Subject: Slide-in backup battery for our storage controller

We build disk arrays. When the mains fails, the controller must copy its unwritten cache to flash, and it needs a rechargeable battery module inside its canister for that. We want 50,000 a year. Each stays in for three years and is then replaced whole.

After those three years it must still give 15 W for 15 minutes. Our backup input accepts 4 to 8 V. We supply 12 V at up to 0.5 A for charging, which may take 5 hours. The air is at 10 to 45 °C. All plastics must be UL 94 V-0.

The module rides on two guides, 34 mm over their outer faces and rounded to 1 mm at the top edges, and mates with a header at the end of its slide. The bay allows 42 mm of width, 27 mm above the guides' tops and 4 mm below them. The header has eight 0.64 mm square pins at 2.54 mm pitch, 6 mm long: earth, enable, clock, data, backup, backup, 12 V, earth. Two 1 mm guide pins, 7 mm long, stand 22.4 mm apart. All are pointed to 0.3 mm and lie 7.2 mm above the guides' tops; the header as a whole may be 0.3 mm off sideways. From 2.5 mm below the pins' centres downward, the bay runs on 2 mm past the header's face.

For fastening there is an M3 x 0.5 thread in a 7 mm seat, level with the guides' tops. Its axis is 131.5 mm from the header's face, give or take 0.5 mm in any direction. Behind that axis there are 20 mm free, slide included.

A technician swaps the module with the canister pulled out and its lid open, by hand, without tools or loose parts. Seating or freeing it can take 40 N along the slide, and a hand may press on its top with 30 N. Please keep it under 180 g.

**Design reasoning**

**What the brief fixes**

- Energy: 15 W for 15 minutes is 3.75 Wh, still available after three years.
- Current: 15 W at 5 V is 3 A. I size for 3.3 A, to cover losses on the way.
- Space: the thread and header fix the length, and the pins fix the board's height.
- Loads: 40 N along the slide, at the socket and at the grip, and 30 N down on the cells.

**1. Two iron phosphate cells in series**

One 3.3 V, 1.1 Ah cell holds 3.6 Wh, too little even when new, and lies below the 4 V input limit. Two ordinary lithium-ion cells in series reach 8.4 V, over the 8 V limit. Two LiFePO4 cells of size 18650 give 6.6 V and about 7.2 V when full. They hold 6.6 × 1.1 = 7.3 Wh. At 80 % capacity that is 5.8 Wh, or 23 minutes at 15 W before losses.

**2. Cells side by side on the board**

End to end, the cells are 130 mm long. Between thread and header there are 131.5 mm, less 5.5 mm for half a knob and 8.5 mm for a socket, so they don't fit. Stacked, they are 37.2 mm high in a bay of 31 mm. Side by side they are 37.45 mm wide. They face opposite ways, so one short link joins them in series.

The cells lie on a 125 x 37 x 1.2 mm FR4 board, which also carries the charger, gauge and protection; of these, only the charger's inductor is drawn. No cable is needed.

**3. Board height comes from the pins**

The socket is 6 mm high, so its pin line is 3 mm above the board. With pins 7.2 mm above the guides, the board's top is at 4.2 mm. Take off the 1.2 mm board and 1 mm of tray, and 2 mm remain between tray and board. M3 standoffs, 3 mm long and clinched into the sheet, set this gap. The M3 x 4 screws end 1 mm above the sliding face.

The socket's guide holes catch their pins within 1.0 mm. The worst case is 0.8 mm: 0.3 mm of pin error and 0.5 mm of play on the guides. The contact funnels then catch within 0.6 mm. Two contacts share the 3.3 A, 1.65 A each against a rating of 3 A.

**4. A steel tray with a raised tongue**

The tray is a shallow channel in 1 mm galvanised steel, 37 mm wide, with 35 mm between its rails. Its web rides on the guides and its rails steer it. A 1 mm polycarbonate tray would break at the stresses below. At 2 mm it would take half the gap under the board.

A pull on the knob bends the 29 mm wide tongue. With 40 N at the middle of the ribs, 13.7 mm above the web's mid-plane, the stress at the joggle is 40 × 13.7 / (29 × 1²/6) = 113 MPa.

**5. A floating captive screw that passes its own seat**

A plain captive screw in a close hole would bind when the thread is 0.5 mm out. I use a catalogue panel screw rated to float 0.6 mm: 0.4 mm in the tongue's 5.5 mm hole and 0.2 mm in its ferrule, though there the knob's lip leaves only 0.1 mm while the screw stands straight.

Its washer is 1.6 mm thick and sits under the tongue. On a flat tray it would hang below the web and strike the seat as the module slides in. The tongue is therefore joggled up by 1.6 mm, and the washer ends level with the web. Released, the spring holds the tip 1.2 mm inside the washer. After a 4.5 mm stroke the tip stands 3.3 mm out, in the thread.

**6. Bedding the pack**

Held only at its screws, 99.5 mm apart, the bare board would sag about 3.6 mm under 30 N spread evenly (5FL³/384EI, E = 20 GPa). That is more than the 2 mm gap. A 1 mm polycarbonate sheet, 0.8 mm foam tape and the 0.2 mm sleeve fill the gap exactly. The sheet also insulates the strips' soldered joints from the tray.

More foam tape carries the cells on the board. The connecting strips' feet stand 0.2 mm clear of it, so the weight doesn't pass through the welds.

**7. Insulating and holding the cells**

Fish paper, 0.25 mm thick, separates the cans, rings the positive terminals and covers the strips' welded heads. A 0.2 mm PVC sleeve shrinks round cells and board together and draws in past the cells' ends.

**Making 50,000 a year**

- Tray, end tabs and series link: progressive dies. The tray has one thickness and 1 mm inside bend radii.
- Strips: 0.2 mm nickel silver, which can be spot welded and soldered. The end tabs' 4 mm tails carry 3.3 / 0.8 = 4.1 A/mm².
- Board: etched, with its parts on top and plated slots for the strips.
- Insulators, separator, rings, pads and labels: self-adhesive sheet cut on steel-rule dies, with rounded corners.
- Sleeve: cut from shrink tube 58 mm wide when flat. Its 116 mm girth passes over the pack's 108 mm.
- Bought: cells, thermistor, inductor, socket, panel screw, standoffs, screws and washers.

**Assembly**

1. Stick the two cells to the separator, facing opposite ways, and add the rings.
2. Weld on the link and end tabs, cover them with the end insulators, and glue the thermistor into the lower valley.
3. Solder the board's parts, test it and apply the upper pads.
4. Lower the pack with the strips' toes in their slots, and solder from below.
5. Slide the sleeve on from the thumbscrew end and shrink it.
6. Press the standoffs into the tray, flare the panel screw into its washer, and stick on the insulator and lower pads.
7. Lower the board over guide studs, because the tape grips at once. Replace the studs with screws and washers.
8. Test, then apply the labels.

**Check against the brief**

- 15 W for 15 minutes after three years: to be tested. I estimate 21 minutes with losses, at 80 % capacity.
- 4 to 8 V: to be tested. Full cells give about 7.2 V; with the cells down to 5 V, the losses on the way must stay under 1 V, and under 0.45 V to keep within 3.3 A.
- Charging: about 3 W, or 0.25 A at 12 V, so the current limit is met. At 0.33 A, 1.1 Ah takes 3.3 hours plus the taper; the 5 hours are to be tested.
- 10 to 45 °C: to be tested. The thermistor is to allow charging from 3 to 53 °C.
- V-0: met for sleeve, foam, insulator, socket and knob. The board's FR4, the label film, the fish paper and the plastics of the cells, thermistor and inductor still need proof.
- Room: met. The module is 37.85 mm wide and reaches 23.8 mm above the guides' tops and 3.5 mm below, against 42, 27 and 4 mm. In front, the board's top is 3 mm below the pins' centres, where 2.5 mm is needed, and its edge runs at most 1.55 mm past the header's face, where 2 mm is allowed.
- Behind the thread: met. The tongue takes 8 mm, and the board clears the guide pins after 8.6 mm of slide, 16.6 mm in all.
- Thread 0.5 mm out: to be tested. The rated float is 0.6 mm, but the last 0.1 mm needs the screw to tilt.
- Pins 0.3 mm off sideways: met, as worked out above.
- 40 N at the socket: to be tested. Two 1.3 mm posts see only 40 / 2.65 = 15 MPa in shear, but the force acts 3 mm above the board and also pulls on their solder.
- 40 N at the knob: to be tested. Pulled at its very top, the joggle sees 143 MPa, about where this steel may start to yield. Before release, the tray's DX51D must give way to a grade with a guaranteed yield point, such as S250GD with 250 MPa.
- 30 N on top: to be tested. The round cans touch only about 2.7 mm of the tape's width, and the foam mustn't close the strips' 0.2 mm gap.
- By hand, no loose parts: met. The only screw to undo stays captive in the tongue, and its ribbed 11 mm knob frees the 3.3 mm of thread in about seven turns.
- Mass: met, at about 150 g. The tray is 43 g of this; 2 mm sheet would break the limit.

I accept that single cells can't be changed, and that a badly placed board is hard to lift off its tape.

design.py (build123d, millimetres) builds the pieces and their assembly, and ends with product, the parts list, where each made piece names the folder of its shop programs. Its other words: bodies: what moves as one, the first standing still; joins: how the copies of a body hold; joints: a tree, each at 0 in the pose drawn; flexible: thin and springy; stops: copies that meet at the end of a range; springs: their two ends; order: each copy with the way it comes from, and how far; show: about six seconds of the product at work; set: formed after fitting; hosted: borne by the machine named in part_of; part_of: the larger machine; yearly: how many are made in a year; spec: the ratings, loads, sizes and flows of such a product; tools: tool points with their payload.

FILE: design.py
"""Slide-in cache backup battery for a storage controller: 2 LiFePO4 cells in series, 6.6 V, 1.1 Ah."""
from math import cos, pi, radians, sin, sqrt, tan

from build123d import *


# Circuit board: its middle is x = y = 0
BOARD_L, BOARD_W, BOARD_T, BOARD_R = 125, 37, 1.2, 0.5
SCREWS, SCREW_HOLE = [(-55, 0), (44.5, -11.5), (44.5, 11.5)], 3.2

# Tray: a channel whose web rides on the controller's guides while its rails steer it, and a raised tongue
SHEET, BEND_R = 1, 1
TRAY_REAR, TRAY_FRONT, TRAY_W, TRAY_H = -BOARD_L / 2, 57, BOARD_W, 4.5
LEAD_IN_L, LEAD_IN_H, CORNER_R = 2.5, 1.5, 0.5
TONGUE_END, TONGUE_W, TONGUE_R = -78.5, 29, 4
JOGGLE, JOGGLE_ANGLE = 1.6, 45
TONGUE_Z = TRAY_H + JOGGLE

# Board fixings: ISO 7045 pan screws on DIN 6798 washers (as tightened), in self-clinching standoffs
M3, M3_BLANK, TIP_CHAMFER = 3, 2.68, 0.35
PAN_D, PAN_H, PAN_RIM, PAN_CROSS, PAN_TURN = 5.6, 2.4, 1.1, (3.6, 0.7, 1.8), -10
WASHER_D, WASHER_T, WASHER_TEETH, WASHER_NOTCH = 6, 0.8, 9, (1.4, 0.9)
STANDOFF_D, STANDOFF_L, SCREW_L = 4.2, 3, 4  # the tips stay 1 short of the sliding face
BOARD_Z = TRAY_H - SHEET + STANDOFF_L
BOARD_TOP = BOARD_Z + BOARD_T

# Floating captive panel screw, a catalogue unit, released; heights are from the tongue's top. Its washer fills the joggle and lands on
# the controller's ISO M3 x 0.5 seat, 7 across and level with the web's underside, so the whole tray slides over that seat
THUMB_X = -70.5
STROKE, THREAD_PITCH = 4.5, 0.5
KNOB_D, KNOB_TOP, KNOB_R, DRAFT = 11, 15.2, 0.6, 0.75
RIBS, RIB_DEPTH, RIB_Z = 48, 0.22, 8
SKIRT_D, SKIRT_Z, SKIRT_R = 10.2, 4.8, 0.8
DENT_D, DENT_W, DENT_DEPTH, DENT_WEB = 8.4, 0.8, 0.4, 0.8
LIP_D, LIP_H = 7.2, 0.9
FERRULE_D = 7
FLANGE_D, FLANGE_H, FLANGE_EDGE = 7.8, 0.7, 0.15
FERRULE_BORE, LEDGE_Z, LEDGE_HOLE = 5.2, 0.8, 3.4
SHANK_D, SHANK_HOLE = 4.7, 5.5  # it floats 0.4 each way in the tongue, and the screw 0.2 more in the ferrule
SPACER_D, SPACER_HOLE, FLARE, FLARE_SUNK, RIM_WALL, RIM_L = 8, 4.8, 0.4, 0.1, 0.35, 1  # the shank's thin rim is flared in the washer
SEAT_Z = -SHEET - JOGGLE
FERRULE_TOP = SKIRT_Z + LIP_H + FLANGE_H
HEAD_D, HEAD_Z = 6.4, FERRULE_TOP + STROKE
COLLAR_D, COLLAR_H, COLLAR_EDGE = 8.2, 2.4, 0.3  # knurled; the knob closes round both chamfers
SHOULDER_D, SHOULDER_L, NECK_L, TIP_Z = 3.6, 2.5, 1.5, -1.4  # home, the tip is 3.3 below the washer
CROSS, CROSS_TURN = (4.2, 0.9, 2.4), 35  # ISO 4757 type H
SPRING_D, SPRING_WIRE = 4.8, 0.5  # 6 coils, 12 long when free: 2 N released, 7 N home
SPRING_L = HEAD_Z - LEDGE_Z

# Pack: two cells side by side on foam tape, facing opposite ways, with fish paper between them
PACK_X, FILM_T, FILM_R = -7.5, 0.25, 1
CELL_D, CELL_L, CELL_R, BUTTON_D, BUTTON_H = 18.6, 65, 0.4, 7, 0.5  # IEC 18650 at its widest
PAD_L, PAD_W, PAD_T, PAD_SINK = 60, 7, 0.8, 0.1  # one strip under each cell, and one under that between sleeve and insulator
PACK_W, CELL_Y, CELL_H = 2 * CELL_D + FILM_T, (CELL_D + FILM_T) / 2, PAD_T - PAD_SINK + CELL_D / 2
CELL_Z = BOARD_TOP + CELL_H
RING_D, RING_HOLE, CAP_L, CAP_W, SEPARATOR_L, SEPARATOR_W = CELL_D, 9, 36, 16, 64, 6
STRIP_T, STRIP_R, STRIP_W, STRIP_CORNER = 0.2, 0.4, 8, 1
TAIL_W, TAB_FOOT, LINK_FOOT = 4, 5.5, 9.5
FOOT_GAP = 0.2  # the feet stand clear of the board and give, so the tape carries the cells
LINK_L = 2 * CELL_Y + STRIP_W
SLOT_L, SLOT_W = TAIL_W + 0.8, 1  # plated; the strips' toes enter them and place the pack before its tape grips
TAB_TOE, LINK_TOE = PACK_X + CELL_L / 2 + TAB_FOOT - STRIP_T / 2, PACK_X - CELL_L / 2 - LINK_FOOT + STRIP_T / 2
SLOTS = [(TAB_TOE, CELL_Y), (TAB_TOE, -CELL_Y), (LINK_TOE, 0)]
BEAD_D, BEAD_L, WIRE_D, WIRE_PITCH, WIRE_HOLE = 2.5, 4.5, 0.4, 2, 0.7  # thermistor

# Shrink sleeve round cells and board, labels, and the sheet under the board
SLEEVE_T, SLEEVE_BASE, SLEEVE_TOP, SLEEVE_BOW = 0.2, 82, 72, 1.2
SLEEVE_H, SLEEVE_FLAT = BOARD_T + CELL_H + CELL_D / 2, CELL_L + 2 * (STRIP_T + FILM_T)
SHRINK_L, SHRINK_DROP = 3, 2.5
LABEL_T, LABEL_R = 0.1, 2
RATING_X, RATING_L, RATING_WRAP = -10, 60, 50
ARROW_AT, ARROW_L, ARROW_W = (-55.7, -9.6), 12.6, 13
INSULATOR_X, INSULATOR_L, INSULATOR_W, INSULATOR_HOLE = -11, 103, 33, 5
INSULATOR_T = 1  # with the lower pads it fills the gap under the sleeve and beds the pack on the tray

# Right-angle socket for 0.64 mm square pins at 2.54 mm, and the charger's inductor
SOCKET_X, SOCKET_L, SOCKET_H, WAYS, PITCH = 56.7, 8.5, 6, 8, 2.54
SOCKET_W, WAY_Y = (WAYS + 2) * PITCH, [(k - (WAYS - 1) / 2) * PITCH for k in range(WAYS)]
WINDOW_X, WINDOW, FOOT_OUT, FOOT_W, FOOT_T = -2.8, 1.4, 0.9, 0.7, 0.4
CAVITY, MOUTH, FUNNEL, SOCKET_WALL, FORK_T, FORK_GAP = 1.6, 0.9, 0.3, 0.8, 0.2, 0.5
GUIDE_Y, GUIDE_D, GUIDE_MOUTH, POST_D, POST_L, POST_HOLE = 11.2, 1.3, 2.3, 1.3, 3, 1.6
COIL_AT, COIL_W, COIL_D, COIL_H, COIL_BASE = (36.6, 2.4), 10.1, 10, 4.5, 1.2
COIL_CORE, COIL_GAP, COIL_TERMINAL = 7.6, 0.35, (2.6, 0.3, 0.7)

UP = (Align.CENTER, Align.CENTER, Align.MIN)
STANDING = (Align.CENTER, Align.MIN)


def turned(profile):
    """A solid about z from its (radius, z) corners."""
    with BuildPart() as body:
        with BuildSketch(Plane.XZ):
            Polygon(*profile, align=None)
        revolve(axis=Axis.Z)
    return body.part


def tube(outside, inside, length):
    with BuildPart() as body:
        Cylinder(outside / 2, length, align=UP)
        Hole(inside / 2)
    return body.part


def film(length, width, corner, thickness):
    with BuildPart() as body:
        with BuildSketch():
            RectangleRounded(length, width, corner)
        extrude(amount=thickness)
    return body.part


def cross(length, width, depth):
    """A tapered cross recess, its mouth at z = 0."""
    with BuildPart() as recess:
        with BuildSketch():
            Rectangle(length, width)
            Rectangle(width, length)
            Rectangle(2 * width, 2 * width, rotation=45)
        extrude(amount=-depth)
        with Locations((0, 0, -depth)):
            Cone(0.7 * width, length / 2, depth, align=UP, mode=Mode.INTERSECT)
    return recess.part


def make_tray():
    slope, mid_r, z = radians(JOGGLE_ANGLE), BEND_R + SHEET / 2, TRAY_H - SHEET / 2
    knee = TRAY_REAR - mid_r * tan(slope / 2)
    with BuildPart() as tray:
        with BuildSketch(Plane.XZ):  # tongue
            with BuildLine():
                FilletPolyline((TRAY_REAR + SHEET, z), (knee, z), (knee - JOGGLE / tan(slope), z + JOGGLE), (TONGUE_END, z + JOGGLE), radius=mid_r)
            trace(line_width=SHEET)
        extrude(amount=TONGUE_W / 2, both=True)
        fillet(tray.edges().filter_by(Axis.Z).group_by(Axis.X)[0], TONGUE_R)
        with BuildSketch(Plane.YZ.offset(TRAY_REAR)) as channel:
            Rectangle(TRAY_W, TRAY_H, align=STANDING)
            Rectangle(TRAY_W - 2 * SHEET, TRAY_H - SHEET, align=STANDING, mode=Mode.SUBTRACT)
            fillet(channel.vertices().group_by(Axis.Y)[1], BEND_R)
            fillet(channel.vertices().group_by(Axis.Y)[-1], BEND_R + SHEET)
        extrude(amount=TRAY_FRONT - TRAY_REAR)
        fillet(tray.edges().filter_by(Axis.Y).group_by(Axis.Z)[0].group_by(Axis.X)[0], CORNER_R)
        with BuildSketch(Plane.XZ):  # lead-in of the rails
            Polygon((TRAY_FRONT - LEAD_IN_L, 0), (TRAY_FRONT, 0), (TRAY_FRONT, LEAD_IN_H), align=None)
        extrude(amount=TRAY_W, both=True, mode=Mode.SUBTRACT)
        with Locations(*SCREWS):
            Hole(STANDOFF_D / 2)
        with Locations((THUMB_X, 0)):
            Hole(SHANK_HOLE / 2)
    return tray.part


def make_board():
    with BuildPart() as board:
        add(film(BOARD_L, BOARD_W, BOARD_R, BOARD_T))
        with Locations(*SCREWS):
            Hole(SCREW_HOLE / 2)
        with Locations((SOCKET_X, -GUIDE_Y), (SOCKET_X, GUIDE_Y)):  # for the socket's posts
            Hole(POST_HOLE / 2)
        with Locations((PACK_X - WIRE_PITCH / 2, 0), (PACK_X + WIRE_PITCH / 2, 0)):  # for the thermistor
            Hole(WIRE_HOLE / 2)
        with BuildSketch(), Locations(*SLOTS):
            SlotOverall(SLOT_L, SLOT_W, rotation=90)
        extrude(amount=BOARD_T, mode=Mode.SUBTRACT)
    return board.part


def screw_blank():
    """The captive screw from its tip: thread, neck, a shoulder that guides the spring, collar and head."""
    shoulder, collar, seat, edge = HEAD_Z - SHOULDER_L, COLLAR_D / 2, HEAD_Z + COLLAR_H, COLLAR_EDGE
    return turned([(0, TIP_Z), (M3 / 2 - TIP_CHAMFER, TIP_Z), (M3 / 2, TIP_Z + TIP_CHAMFER), (M3 / 2, shoulder - NECK_L - TIP_CHAMFER),
                   (M3_BLANK / 2, shoulder - NECK_L), (M3_BLANK / 2, shoulder - NECK_L / 2), (SHOULDER_D / 2, shoulder), (SHOULDER_D / 2, HEAD_Z),
                   (collar - edge, HEAD_Z), (collar, HEAD_Z + edge), (collar, seat - edge), (collar - edge, seat),
                   (HEAD_D / 2 + edge, seat), (HEAD_D / 2, seat + edge), (HEAD_D / 2, KNOB_TOP), (0, KNOB_TOP)])


def make_captive_screw():
    with BuildPart() as screw:
        add(screw_blank())
        with Locations((0, 0, KNOB_TOP)):
            add(cross(*CROSS), mode=Mode.SUBTRACT)
    return screw.part


def make_knob():
    lean, bore = tan(radians(DRAFT)), COLLAR_D / 2
    with BuildPart() as knob:
        add(turned([(0, HEAD_Z), (bore, HEAD_Z), (bore + (HEAD_Z - SKIRT_Z) * lean, SKIRT_Z), (SKIRT_D / 2 - (RIB_Z - SKIRT_Z) * lean, SKIRT_Z),
                    (SKIRT_D / 2, RIB_Z), (KNOB_D / 2, RIB_Z), (KNOB_D / 2 - (KNOB_TOP - RIB_Z) * lean, KNOB_TOP), (0, KNOB_TOP)]))
        fillet(knob.edges().sort_by(Axis.Z)[-1], KNOB_R)
        add(screw_blank(), mode=Mode.SUBTRACT)
        with PolarLocations(KNOB_D / 2 + RIB_DEPTH, RIBS, 180 / RIBS):  # V-grooves between the ribs
            with Locations(Location((0, 0, RIB_Z), (0, -DRAFT, 45))):
                Box(2 * sqrt(2) * RIB_DEPTH, 2 * sqrt(2) * RIB_DEPTH, 2 * KNOB_TOP, mode=Mode.SUBTRACT)
        with BuildSketch(Plane.XY.offset(KNOB_TOP)):  # four curved dents round the head
            Circle((DENT_D + DENT_W) / 2)
            Circle((DENT_D - DENT_W) / 2, mode=Mode.SUBTRACT)
            with PolarLocations(DENT_D / 2, 4, -CROSS_TURN):
                Rectangle(2 * DENT_W, DENT_WEB, mode=Mode.SUBTRACT)
        extrude(amount=-DENT_DEPTH, mode=Mode.SUBTRACT)
        with Locations((0, 0, SKIRT_Z)):  # lip, rolled in hot under the ferrule's flange
            add(tube((SKIRT_D + COLLAR_D) / 2, LIP_D, LIP_H))
        fillet(knob.faces().sort_by(Axis.Z)[0].outer_wire().edges(), SKIRT_R)
    return knob.part


def make_ferrule():
    under, shank, end = FERRULE_TOP - FLANGE_H, SHANK_D / 2, SEAT_Z + FLARE_SUNK
    spread = SPACER_HOLE / 2 + FLARE - FLARE_SUNK - shank
    with BuildPart() as ferrule:
        add(turned([(LEDGE_HOLE / 2, end + RIM_L), (shank - RIM_WALL, end + RIM_L), (shank - RIM_WALL, end + spread), (shank - RIM_WALL + spread, end),
                    (shank + spread, end), (shank, end + spread), (shank, 0), (FERRULE_D / 2, 0), (FERRULE_D / 2, under), (FLANGE_D / 2, under),
                    (FLANGE_D / 2, FERRULE_TOP), (FERRULE_BORE / 2, FERRULE_TOP), (FERRULE_BORE / 2, LEDGE_Z), (LEDGE_HOLE / 2, LEDGE_Z)]))
        chamfer(ferrule.faces().sort_by(Axis.Z)[-1].outer_wire().edges(), FLANGE_EDGE)
    return ferrule.part


def make_ferrule_washer():
    with BuildPart() as washer:
        add(tube(SPACER_D, SPACER_HOLE, JOGGLE))
        chamfer(washer.faces().sort_by(Axis.Z)[0].edges(), FLARE)
    return washer.part


def make_spring():
    return tube(SPRING_D, SPRING_D - 2 * SPRING_WIRE, SPRING_L)


def make_standoff():
    return tube(STANDOFF_D, M3, STANDOFF_L)


def make_board_screw():
    with BuildPart() as screw:
        with BuildSketch(Plane.XZ):
            with BuildLine():
                Polyline((0, PAN_H), (0, -SCREW_L), (M3 / 2, -SCREW_L), (M3 / 2, 0), (PAN_D / 2, 0), (PAN_D / 2, PAN_RIM))
                EllipticalCenterArc((0, PAN_RIM), PAN_D / 2, PAN_H - PAN_RIM)
            make_face()
        revolve(axis=Axis.Z)
        chamfer(screw.edges().sort_by(Axis.Z)[0], TIP_CHAMFER)
        with Locations((0, 0, PAN_H)):
            add(cross(*PAN_CROSS), mode=Mode.SUBTRACT)
    return screw.part


def make_lock_washer():
    with BuildPart() as washer:
        add(tube(WASHER_D, SCREW_HOLE, WASHER_T))
        with PolarLocations(WASHER_D / 2, WASHER_TEETH):
            Box(*WASHER_NOTCH, WASHER_T, align=UP, mode=Mode.SUBTRACT)
    return washer.part


def make_cell():
    """About its middle, the positive button at +z."""
    with BuildPart() as cell:
        with Locations((0, 0, -CELL_L / 2)):
            Cylinder(CELL_D / 2, CELL_L - BUTTON_H, align=UP)
            fillet(cell.edges().filter_by(GeomType.CIRCLE), CELL_R)
            Cylinder(BUTTON_D / 2, CELL_L, align=UP)
    return cell.part


def strip(head, foot):
    """A head that is welded to the cells' ends at x = 0, a tail down to the board at z = 0, a foot, and a toe that is soldered in its slot."""
    toe, top = foot - STRIP_T, FOOT_GAP + STRIP_T
    with BuildPart() as piece:
        with BuildSketch(Plane.XZ) as side:
            Polygon((0, FOOT_GAP), (toe, FOOT_GAP), (toe, -BOARD_T), (foot, -BOARD_T), (foot, top), (STRIP_T, top), (STRIP_T, CELL_H), (0, CELL_H), align=None)
            fillet([side.vertices().sort_by_distance(corner)[0] for corner in ((STRIP_T, top), (toe, FOOT_GAP))], STRIP_R)
            fillet([side.vertices().sort_by_distance(corner)[0] for corner in ((0, FOOT_GAP), (foot, top))], STRIP_R + STRIP_T)
        extrude(amount=TAIL_W / 2, both=True)
        with BuildSketch(Plane.YZ):
            with Locations((0, CELL_H)):
                RectangleRounded(head, STRIP_W, STRIP_CORNER)
        extrude(amount=STRIP_T)
    return piece.part


def make_end_tab():
    return strip(STRIP_W, TAB_FOOT)


def make_series_link():
    return strip(LINK_L, LINK_FOOT)


def make_insulating_ring():
    return tube(RING_D, RING_HOLE, FILM_T)


def make_end_insulator():
    return film(CAP_W, CAP_L, CAP_W / 2 - FILM_R, FILM_T)


def make_cell_separator():
    return film(SEPARATOR_L, SEPARATOR_W, FILM_R, FILM_T)


def make_mounting_pad():
    return film(PAD_L, PAD_W, FILM_R, PAD_T)


def make_arrow_label():
    return film(ARROW_L, ARROW_W, LABEL_R, LABEL_T)


def make_board_insulator():
    with BuildPart() as insulator:
        add(film(INSULATOR_L, INSULATOR_W, FILM_R, INSULATOR_T))
        with Locations((SCREWS[0][0] - INSULATOR_X, 0)):
            Hole(INSULATOR_HOLE / 2)
    return insulator.part


def pack_section(x, wall, drop=0):
    """The outline round board and cells at x, grown by wall, its top drawn in by drop; z = 0 is the board's underside."""
    with BuildSketch(Plane.YZ.offset(x)) as section:
        with Locations((0, -wall)):
            Rectangle(PACK_W + 2 * wall, SLEEVE_H + 2 * wall - drop, align=STANDING)
        fillet(section.vertices().group_by(Axis.Y)[-1], CELL_D / 2 + wall + drop)
        fillet(section.vertices().group_by(Axis.Y)[0], SLEEVE_T + wall)
    return section.sketch


def half_pack(wall):
    """From the pack's middle outward: straight along the cells, drawn in past their ends, then straight again."""
    with BuildPart() as body:
        extrude(pack_section(0, wall), SLEEVE_FLAT / 2)
        loft([pack_section(SLEEVE_FLAT / 2 + SHRINK_L * k / 4, wall, SHRINK_DROP * (1 - cos(pi * k / 4)) / 2) for k in range(5)])
        extrude(pack_section(SLEEVE_FLAT / 2 + SHRINK_L, wall, SHRINK_DROP), (SLEEVE_BASE - SLEEVE_FLAT) / 2 - SHRINK_L)
    return body.part


def make_sleeve():
    with BuildPart() as sleeve:
        add(half_pack(SLEEVE_T))
        add(half_pack(0), mode=Mode.SUBTRACT)
        with BuildSketch(Plane.XZ):  # the mouth draws back toward the top
            with BuildLine():
                rim = SagittaArc((SLEEVE_BASE / 2, SLEEVE_T), (SLEEVE_TOP / 2, SLEEVE_H), SLEEVE_BOW)
                Polyline(rim @ 1, (SLEEVE_BASE, SLEEVE_H), (SLEEVE_BASE, SLEEVE_T), rim @ 0)
            make_face()
        extrude(amount=PACK_W, both=True, mode=Mode.SUBTRACT)
        mirror(about=Plane.YZ)
    return sleeve.part


def make_rating_label():
    shoulder = CELL_D / 2 + SLEEVE_T
    with BuildPart() as label:
        extrude(pack_section(0, SLEEVE_T + LABEL_T), RATING_L, both=True)
        extrude(pack_section(0, SLEEVE_T), RATING_L, both=True, mode=Mode.SUBTRACT)
        with BuildSketch(Plane.XY.offset(SLEEVE_H / 2)):
            RectangleRounded(RATING_L, 2 * (CELL_Y + shoulder * sin(radians(RATING_WRAP))), LABEL_R)
        extrude(amount=SLEEVE_H, mode=Mode.INTERSECT)
    return label.part


def make_thermistor():
    """The bead is glued into the pack's lower valley on the bench; its leads are drawn through the board at z = 0, soldered and clipped."""
    height = CELL_H - sqrt(((CELL_D + BEAD_D) / 2) ** 2 - CELL_Y**2)
    with BuildPart() as thermistor:
        with Locations((0, 0, height)):
            Cylinder(BEAD_D / 2, BEAD_L, rotation=(0, 90, 0))
        fillet(thermistor.edges().filter_by(GeomType.CIRCLE), 0.4 * BEAD_D)
        with Locations((-WIRE_PITCH / 2, 0, -BOARD_T), (WIRE_PITCH / 2, 0, -BOARD_T)):
            Cylinder(WIRE_D / 2, BOARD_T + height, align=UP)
    return thermistor.part


def make_inductor():
    with BuildPart() as inductor:
        Cylinder(COIL_D / 2, COIL_H, align=UP)
        fillet(inductor.edges().sort_by(Axis.Z)[-1], COIL_GAP)
        Box(COIL_W, COIL_W, COIL_BASE, align=UP)
        with Locations((0, 0, COIL_H - COIL_GAP)):  # gap between drum and shield
            add(tube(COIL_CORE + 2 * COIL_GAP, COIL_CORE, COIL_GAP), mode=Mode.SUBTRACT)
    return inductor.part


def make_inductor_terminals():
    with BuildPart() as terminals:
        with GridLocations(0, COIL_W + COIL_TERMINAL[1], 1, 2):
            Box(*COIL_TERMINAL, align=UP)
    return terminals.part


def make_socket_contacts():
    """Forks that close to less than a pin's width, each with a leg down to its solder foot, and two posts."""
    toe, back, z = -SOCKET_L / 2 - FOOT_OUT, SOCKET_WALL - SOCKET_L / 2, SOCKET_H / 2
    root, throat, tip = back + 2 * FOOT_T, SOCKET_L / 4, SOCKET_L / 2 - 2 * SOCKET_WALL
    prong = [(root, CAVITY / 2), (throat, FORK_GAP / 2 + FORK_T), (tip, MOUTH / 2 + FORK_T), (tip, MOUTH / 2), (throat, FORK_GAP / 2), (root, CAVITY / 2 - FORK_T)]
    with BuildPart() as contacts:
        with BuildSketch(*[Plane.XZ.offset(y) for y in WAY_Y]):
            Polygon((toe, 0), (root, 0), *[(x, z - h) for x, h in prong], *[(x, z + h) for x, h in prong[::-1]],
                    (back, z + CAVITY / 2), (back, FOOT_T), (toe, FOOT_T), align=None)
        extrude(amount=FOOT_W / 2, both=True)
        with Locations((0, -GUIDE_Y, -BOARD_T), (0, GUIDE_Y, -BOARD_T)):  # soldered posts that take the mating force
            Cylinder(POST_D / 2, POST_L, align=UP)
    return contacts.part

def make_socket_housing():
    front, z = Plane.YZ.offset(SOCKET_L / 2), SOCKET_H / 2
    with BuildPart() as housing:
        Box(SOCKET_L, SOCKET_W, SOCKET_H, align=UP)
        with Locations(*[(0, y, z) for y in WAY_Y]):
            Box(SOCKET_L - 2 * SOCKET_WALL, CAVITY, CAVITY, mode=Mode.SUBTRACT)
            with Locations((SOCKET_L / 2, 0)):
                Box(SOCKET_L, MOUTH, MOUTH, mode=Mode.SUBTRACT)
            with Locations((WINDOW_X, 0)):
                Box(WINDOW, WINDOW, z, align=UP, mode=Mode.SUBTRACT)
        with BuildSketch(front):  # funnels for the controller's pins
            with Locations(*[(y, z) for y in WAY_Y]):
                Rectangle(MOUTH + 2 * FUNNEL, MOUTH + 2 * FUNNEL)
        extrude(amount=-FUNNEL, taper=45, mode=Mode.SUBTRACT)
        with Locations(front), Locations((-GUIDE_Y, z), (GUIDE_Y, z)):  # holes for its guide pins
            CounterSinkHole(GUIDE_D / 2, GUIDE_MOUTH / 2, SOCKET_L - SOCKET_WALL, 90)
        add(make_socket_contacts(), mode=Mode.SUBTRACT)
    return housing.part


if __name__ == "__main__":
    thumb = Location((THUMB_X, 0, TONGUE_Z), (0, 0, CROSS_TURN))
    socket, coil = Location((SOCKET_X, 0, BOARD_TOP)), Location((*COIL_AT, BOARD_TOP))
    cells = [Location((PACK_X, way * CELL_Y, CELL_Z), (0, way * 90, 0)) for way in (1, -1)]
    ends = [Location((PACK_X, 0, CELL_Z), (0, way * 90, 0)) for way in (1, -1)]
    cell, ring, cap, tab, pad = make_cell(), make_insulating_ring(), make_end_insulator(), make_end_tab(), make_mounting_pad()
    standoff, washer, screw = make_standoff(), make_lock_washer(), make_board_screw()
    assembly = Compound(children=[
        Location() * make_tray(),  # Tray-1
        *[Location((x, y, TRAY_H - SHEET)) * standoff for x, y in SCREWS],  # Standoff
        Location((INSULATOR_X, 0, TRAY_H)) * make_board_insulator(),  # Board insulator-1
        thumb * make_ferrule(),  # Ferrule-1
        Location((THUMB_X, 0, TONGUE_Z + SEAT_Z)) * make_ferrule_washer(),  # Ferrule washer-1
        Location((THUMB_X, 0, TONGUE_Z + LEDGE_Z)) * make_spring(),  # Spring-1
        thumb * make_captive_screw(),  # Captive screw-1
        thumb * make_knob(),  # Knob-1
        Location((0, 0, BOARD_Z)) * make_board(),  # Board-1
        socket * make_socket_housing(),  # Socket housing-1
        socket * make_socket_contacts(),  # Socket contacts-1
        coil * make_inductor(),  # Inductor-1
        coil * make_inductor_terminals(),  # Inductor terminals-1
        Location((PACK_X, 0, BOARD_TOP)) * make_thermistor(),  # Thermistor-1
        *[Location((PACK_X, y, z)) * pad for z in (BOARD_TOP, TRAY_H + INSULATOR_T) for y in (CELL_Y, -CELL_Y)],  # Mounting pad
        *[place * cell for place in cells],  # Cell
        Location((PACK_X, FILM_T / 2, CELL_Z), (90, 0, 0)) * make_cell_separator(),  # Cell separator-1
        *[place * Pos(Z=CELL_L / 2 - BUTTON_H) * ring for place in cells],  # Insulating ring
        *[Location((PACK_X + CELL_L / 2, y, BOARD_TOP)) * tab for y in (CELL_Y, -CELL_Y)],  # End tab
        Location((PACK_X - CELL_L / 2, 0, BOARD_TOP), (0, 0, 180)) * make_series_link(),  # Series link-1
        *[place * Pos(Z=CELL_L / 2 + STRIP_T) * cap for place in ends],  # End insulator
        Location((PACK_X, 0, BOARD_Z)) * make_sleeve(),  # Sleeve-1
        Location((RATING_X, 0, BOARD_Z)) * make_rating_label(),  # Rating label-1
        Location((*ARROW_AT, BOARD_TOP)) * make_arrow_label(),  # Arrow label-1
        *[Location((x, y, BOARD_TOP)) * washer for x, y in SCREWS],  # Lock washer
        *[Location((x, y, BOARD_TOP + WASHER_T), (0, 0, PAN_TURN)) * screw for x, y in SCREWS],  # Board screw
    ])

SOCKET = "right-angle board socket 1x8, 2.54 mm pitch, 3 A a contact, with two solder posts"
PANEL_SCREW = "floating captive panel screw M3, flare-in with washer, float 0.6, blue knob 11, spring 2 to 7 N"
INDUCTOR = "shielded power inductor 10 x 10 x 4.5, 33 uH, 1.6 A"
ABOVE, BELOW, FRONT, REAR, NEAR = [0, 0, 1], [0, 0, -1], [1, 0, 0], [-1, 0, 0], [0, -1, 0]
TURNS = 360 * STROKE / THREAD_PITCH


def put(way, *copies, travel=30):
    return {"put": list(copies), "from": way, "travel": travel}


def three(name):
    return [f"{name}-{k}" for k in (1, 2, 3)]


product = {
    "name": "Storage controller cache battery",
    "yearly": 50000,
    "part_of": "storage controller",
    "pieces": {
        "Tray": {"folder": "tray", "material": "galvanised steel DX51D", "finish": "zinc steel"},
        "Board insulator": {"folder": "board_insulator", "material": "PC V0", "finish": "#9c9878 plastic", "flexible": True},
        "Board": {"folder": "board", "material": "FR4", "finish": "#3f6b4a plastic"},
        "Mounting pad": {"folder": "mounting_pad", "material": "foam", "finish": "dark grey foam"},  # double-sided flame-retardant foam tape, UL 94 V-0
        "Insulating ring": {"folder": "insulating_ring", "material": "card", "finish": "#7f9088 card", "flexible": True},  # fish paper
        "End insulator": {"folder": "end_insulator", "material": "card", "finish": "#7f9088 card", "flexible": True},  # fish paper
        "Cell separator": {"folder": "cell_separator", "material": "card", "finish": "#7f9088 card", "flexible": True},  # fish paper
        "End tab": {"folder": "end_tab", "material": "nickel silver", "finish": "nickel silver"},
        "Series link": {"folder": "series_link", "material": "nickel silver", "finish": "nickel silver"},
        "Sleeve": {"folder": "sleeve", "material": "PVC", "finish": "#dfe2e4 plastic", "set": True},  # rigid PVC shrink tube, 105 C, UL 94 V-0
        "Rating label": {"folder": "rating_label", "material": "PET", "finish": "white plastic", "flexible": True, "set": True},
        "Arrow label": {"folder": "arrow_label", "material": "PET", "finish": "#7290c8 plastic", "flexible": True},
        "Cell": {"bought": "lithium iron phosphate cell 18650, 3.3 V, 1.1 Ah", "material": "steel", "finish": "#d8d2b0 plastic", "grams": 39},
        "Thermistor": {"bought": "NTC thermistor bead 10k, B 3380", "finish": "black plastic", "grams": 0.1},
        "Inductor": {"bought": INDUCTOR, "material": "ferrite", "finish": "#3c4a56 plastic", "grams": 1.3},
        "Inductor terminals": {"bought": INDUCTOR, "material": "copper", "finish": "tin", "grams": 0.01},
        "Socket housing": {"bought": SOCKET, "material": "PBT-GF30 V0", "finish": "black plastic", "grams": 1.6},
        "Socket contacts": {"bought": SOCKET, "material": "phosphor bronze", "finish": "tin", "grams": 0.3},
        "Ferrule": {"bought": PANEL_SCREW, "material": "steel", "finish": "nickel", "grams": 1.2, "set": True},
        "Ferrule washer": {"bought": PANEL_SCREW, "material": "steel", "finish": "nickel", "grams": 0.4},
        "Spring": {"bought": PANEL_SCREW, "material": "stainless steel 304", "finish": "stainless steel", "grams": 0.2},
        "Captive screw": {"bought": PANEL_SCREW, "material": "steel", "finish": "nickel", "grams": 2, "hosted": True,
                          "threads": [{"male": True, "d": M3, "pitch": THREAD_PITCH, "from": [0, 0, TIP_Z], "to": [0, 0, HEAD_Z - SHOULDER_L - NECK_L]}]},
        "Knob": {"bought": PANEL_SCREW, "material": "PC-ABS V0", "finish": "#526cbc plastic", "grams": 0.5},
        "Standoff": {"bought": "STANDOFF M3x3"},  # its hexagon head, clinched flush into the sheet, is left off
        "Lock washer": {"bought": "serrated lock washer DIN 6798 A, M3", "material": "spring steel", "finish": "zinc steel", "grams": 0.07},
        "Board screw": {"bought": "ISO7045 M3x4"},
    },
    "bodies": {"module": ["Tray-1"], "thumbscrew": ["Captive screw-1", "Knob-1"]},
    "joins": [
        *[[standoff, "Tray-1", "press"] for standoff in three("Standoff")],
        ["Ferrule-1", "Ferrule washer-1", "stake"],  # flared, with the tongue captive between them
        # resistance welds on the cells' ends
        ["End tab-1", "Cell-1", "weld"], ["End tab-2", "Cell-2", "weld"], ["Series link-1", "Cell-1", "weld"], ["Series link-1", "Cell-2", "weld"],
        *[[part, "Board-1", "solder"] for part in ("End tab-1", "End tab-2", "Series link-1", "Socket contacts-1", "Inductor terminals-1", "Thermistor-1")],
        ["Thermistor-1", "Cell-1", "glue"], ["Thermistor-1", "Cell-2", "glue"],
        # self-adhesive pieces
        *[[f"Mounting pad-{k}", other, "glue"] for k in (1, 2) for other in ("Board-1", f"Cell-{k}")],
        *[[f"Mounting pad-{k}", other, "glue"] for k in (3, 4) for other in ("Board insulator-1", "Sleeve-1")],
        *[[paper, f"Cell-{k}", "glue"] for k in (1, 2) for paper in (f"Insulating ring-{k}", "Cell separator-1")],
        ["End insulator-1", "End tab-1", "glue"], ["End insulator-1", "End tab-2", "glue"], ["End insulator-2", "Series link-1", "glue"],
        ["Board insulator-1", "Tray-1", "glue"], ["Rating label-1", "Sleeve-1", "glue"], ["Arrow label-1", "Board-1", "glue"],
    ],
    "joints": [{"name": "thumb", "type": "turn-slide", "on": "module", "moves": "thumbscrew", "at": [THUMB_X, 0, TONGUE_Z], "axis": BELOW, "range": [0, STROKE]}],
    "stops": [{"joint": "thumb.slide", "at": 0, "between": ["Knob-1", "Ferrule-1"]},
              {"joint": "thumb.slide", "at": STROKE, "between": ["Captive screw-1", "Ferrule-1"]}],
    "springs": [{"copy": "Spring-1", "from": ["module", [THUMB_X, 0, TONGUE_Z + LEDGE_Z]], "to": ["thumbscrew", [THUMB_X, 0, TONGUE_Z + HEAD_Z]]}],
    "order": [
        {"group": "pack", "steps": [
            {"put": ["Cell-1"]}, put(NEAR, "Cell separator-1"), put(NEAR, "Cell-2"), put(FRONT, "Insulating ring-1"), put(REAR, "Insulating ring-2"),
            put(REAR, "Series link-1"), put(FRONT, "End tab-1", "End tab-2"), put(FRONT, "End insulator-1"), put(REAR, "End insulator-2"),
            put(BELOW, "Thermistor-1")]},
        {"group": "battery", "steps": [
            {"put": ["Board-1"]}, put(ABOVE, "Socket housing-1", "Socket contacts-1"), put(ABOVE, "Inductor-1", "Inductor terminals-1"),
            put(ABOVE, "Mounting pad-1", "Mounting pad-2"), put(ABOVE, "@pack"), put(REAR, "Sleeve-1", travel=110)]},
        {"put": ["Tray-1"]}, put(BELOW, *three("Standoff")), put(BELOW, "Ferrule washer-1"), put(ABOVE, "Ferrule-1", "Spring-1", "Captive screw-1", "Knob-1"),
        put(ABOVE, "Board insulator-1"), put(ABOVE, "Mounting pad-3", "Mounting pad-4"),
        put(ABOVE, "@battery"), put(ABOVE, *three("Lock washer")), put(ABOVE, *three("Board screw")), put(ABOVE, "Rating label-1", "Arrow label-1"),
    ],
    "show": [{"move": {"thumb.slide": STROKE, "thumb.turn": TURNS}, "seconds": 3}, {"move": {"thumb.slide": 0, "thumb.turn": 0}, "seconds": 3}],
    # volts, watts and hours are its output in backup: 15 W draws 2.5 A, and 3.3 A once the cells are down to 5 V, so the 1.1 Ah last
    # 26 minutes when new and 21 at the end of life (80%); to charge it takes 3 W at 12 V
    "spec": {"size": [141, 38, 27], "grams": 150, "volts": 6.6, "watts": 15, "run_hours": 0.33,
             "mates": [["Captive screw-1", "M3"]],
             "swap": {"pull": REAR, "grip": "Knob-1", "release": "thumb", "tools": False, "undo": ["Captive screw-1"]},
             "amps": {"End tab-1": 3.3, "End tab-2": 3.3, "Series link-1": 3.3},
             "loads": [{"on": "Socket housing-1", "newtons": 40, "way": REAR}, {"on": "Knob-1", "newtons": 40, "way": REAR},
                       {"on": "Cell-1", "newtons": 30, "way": BELOW}]},
}
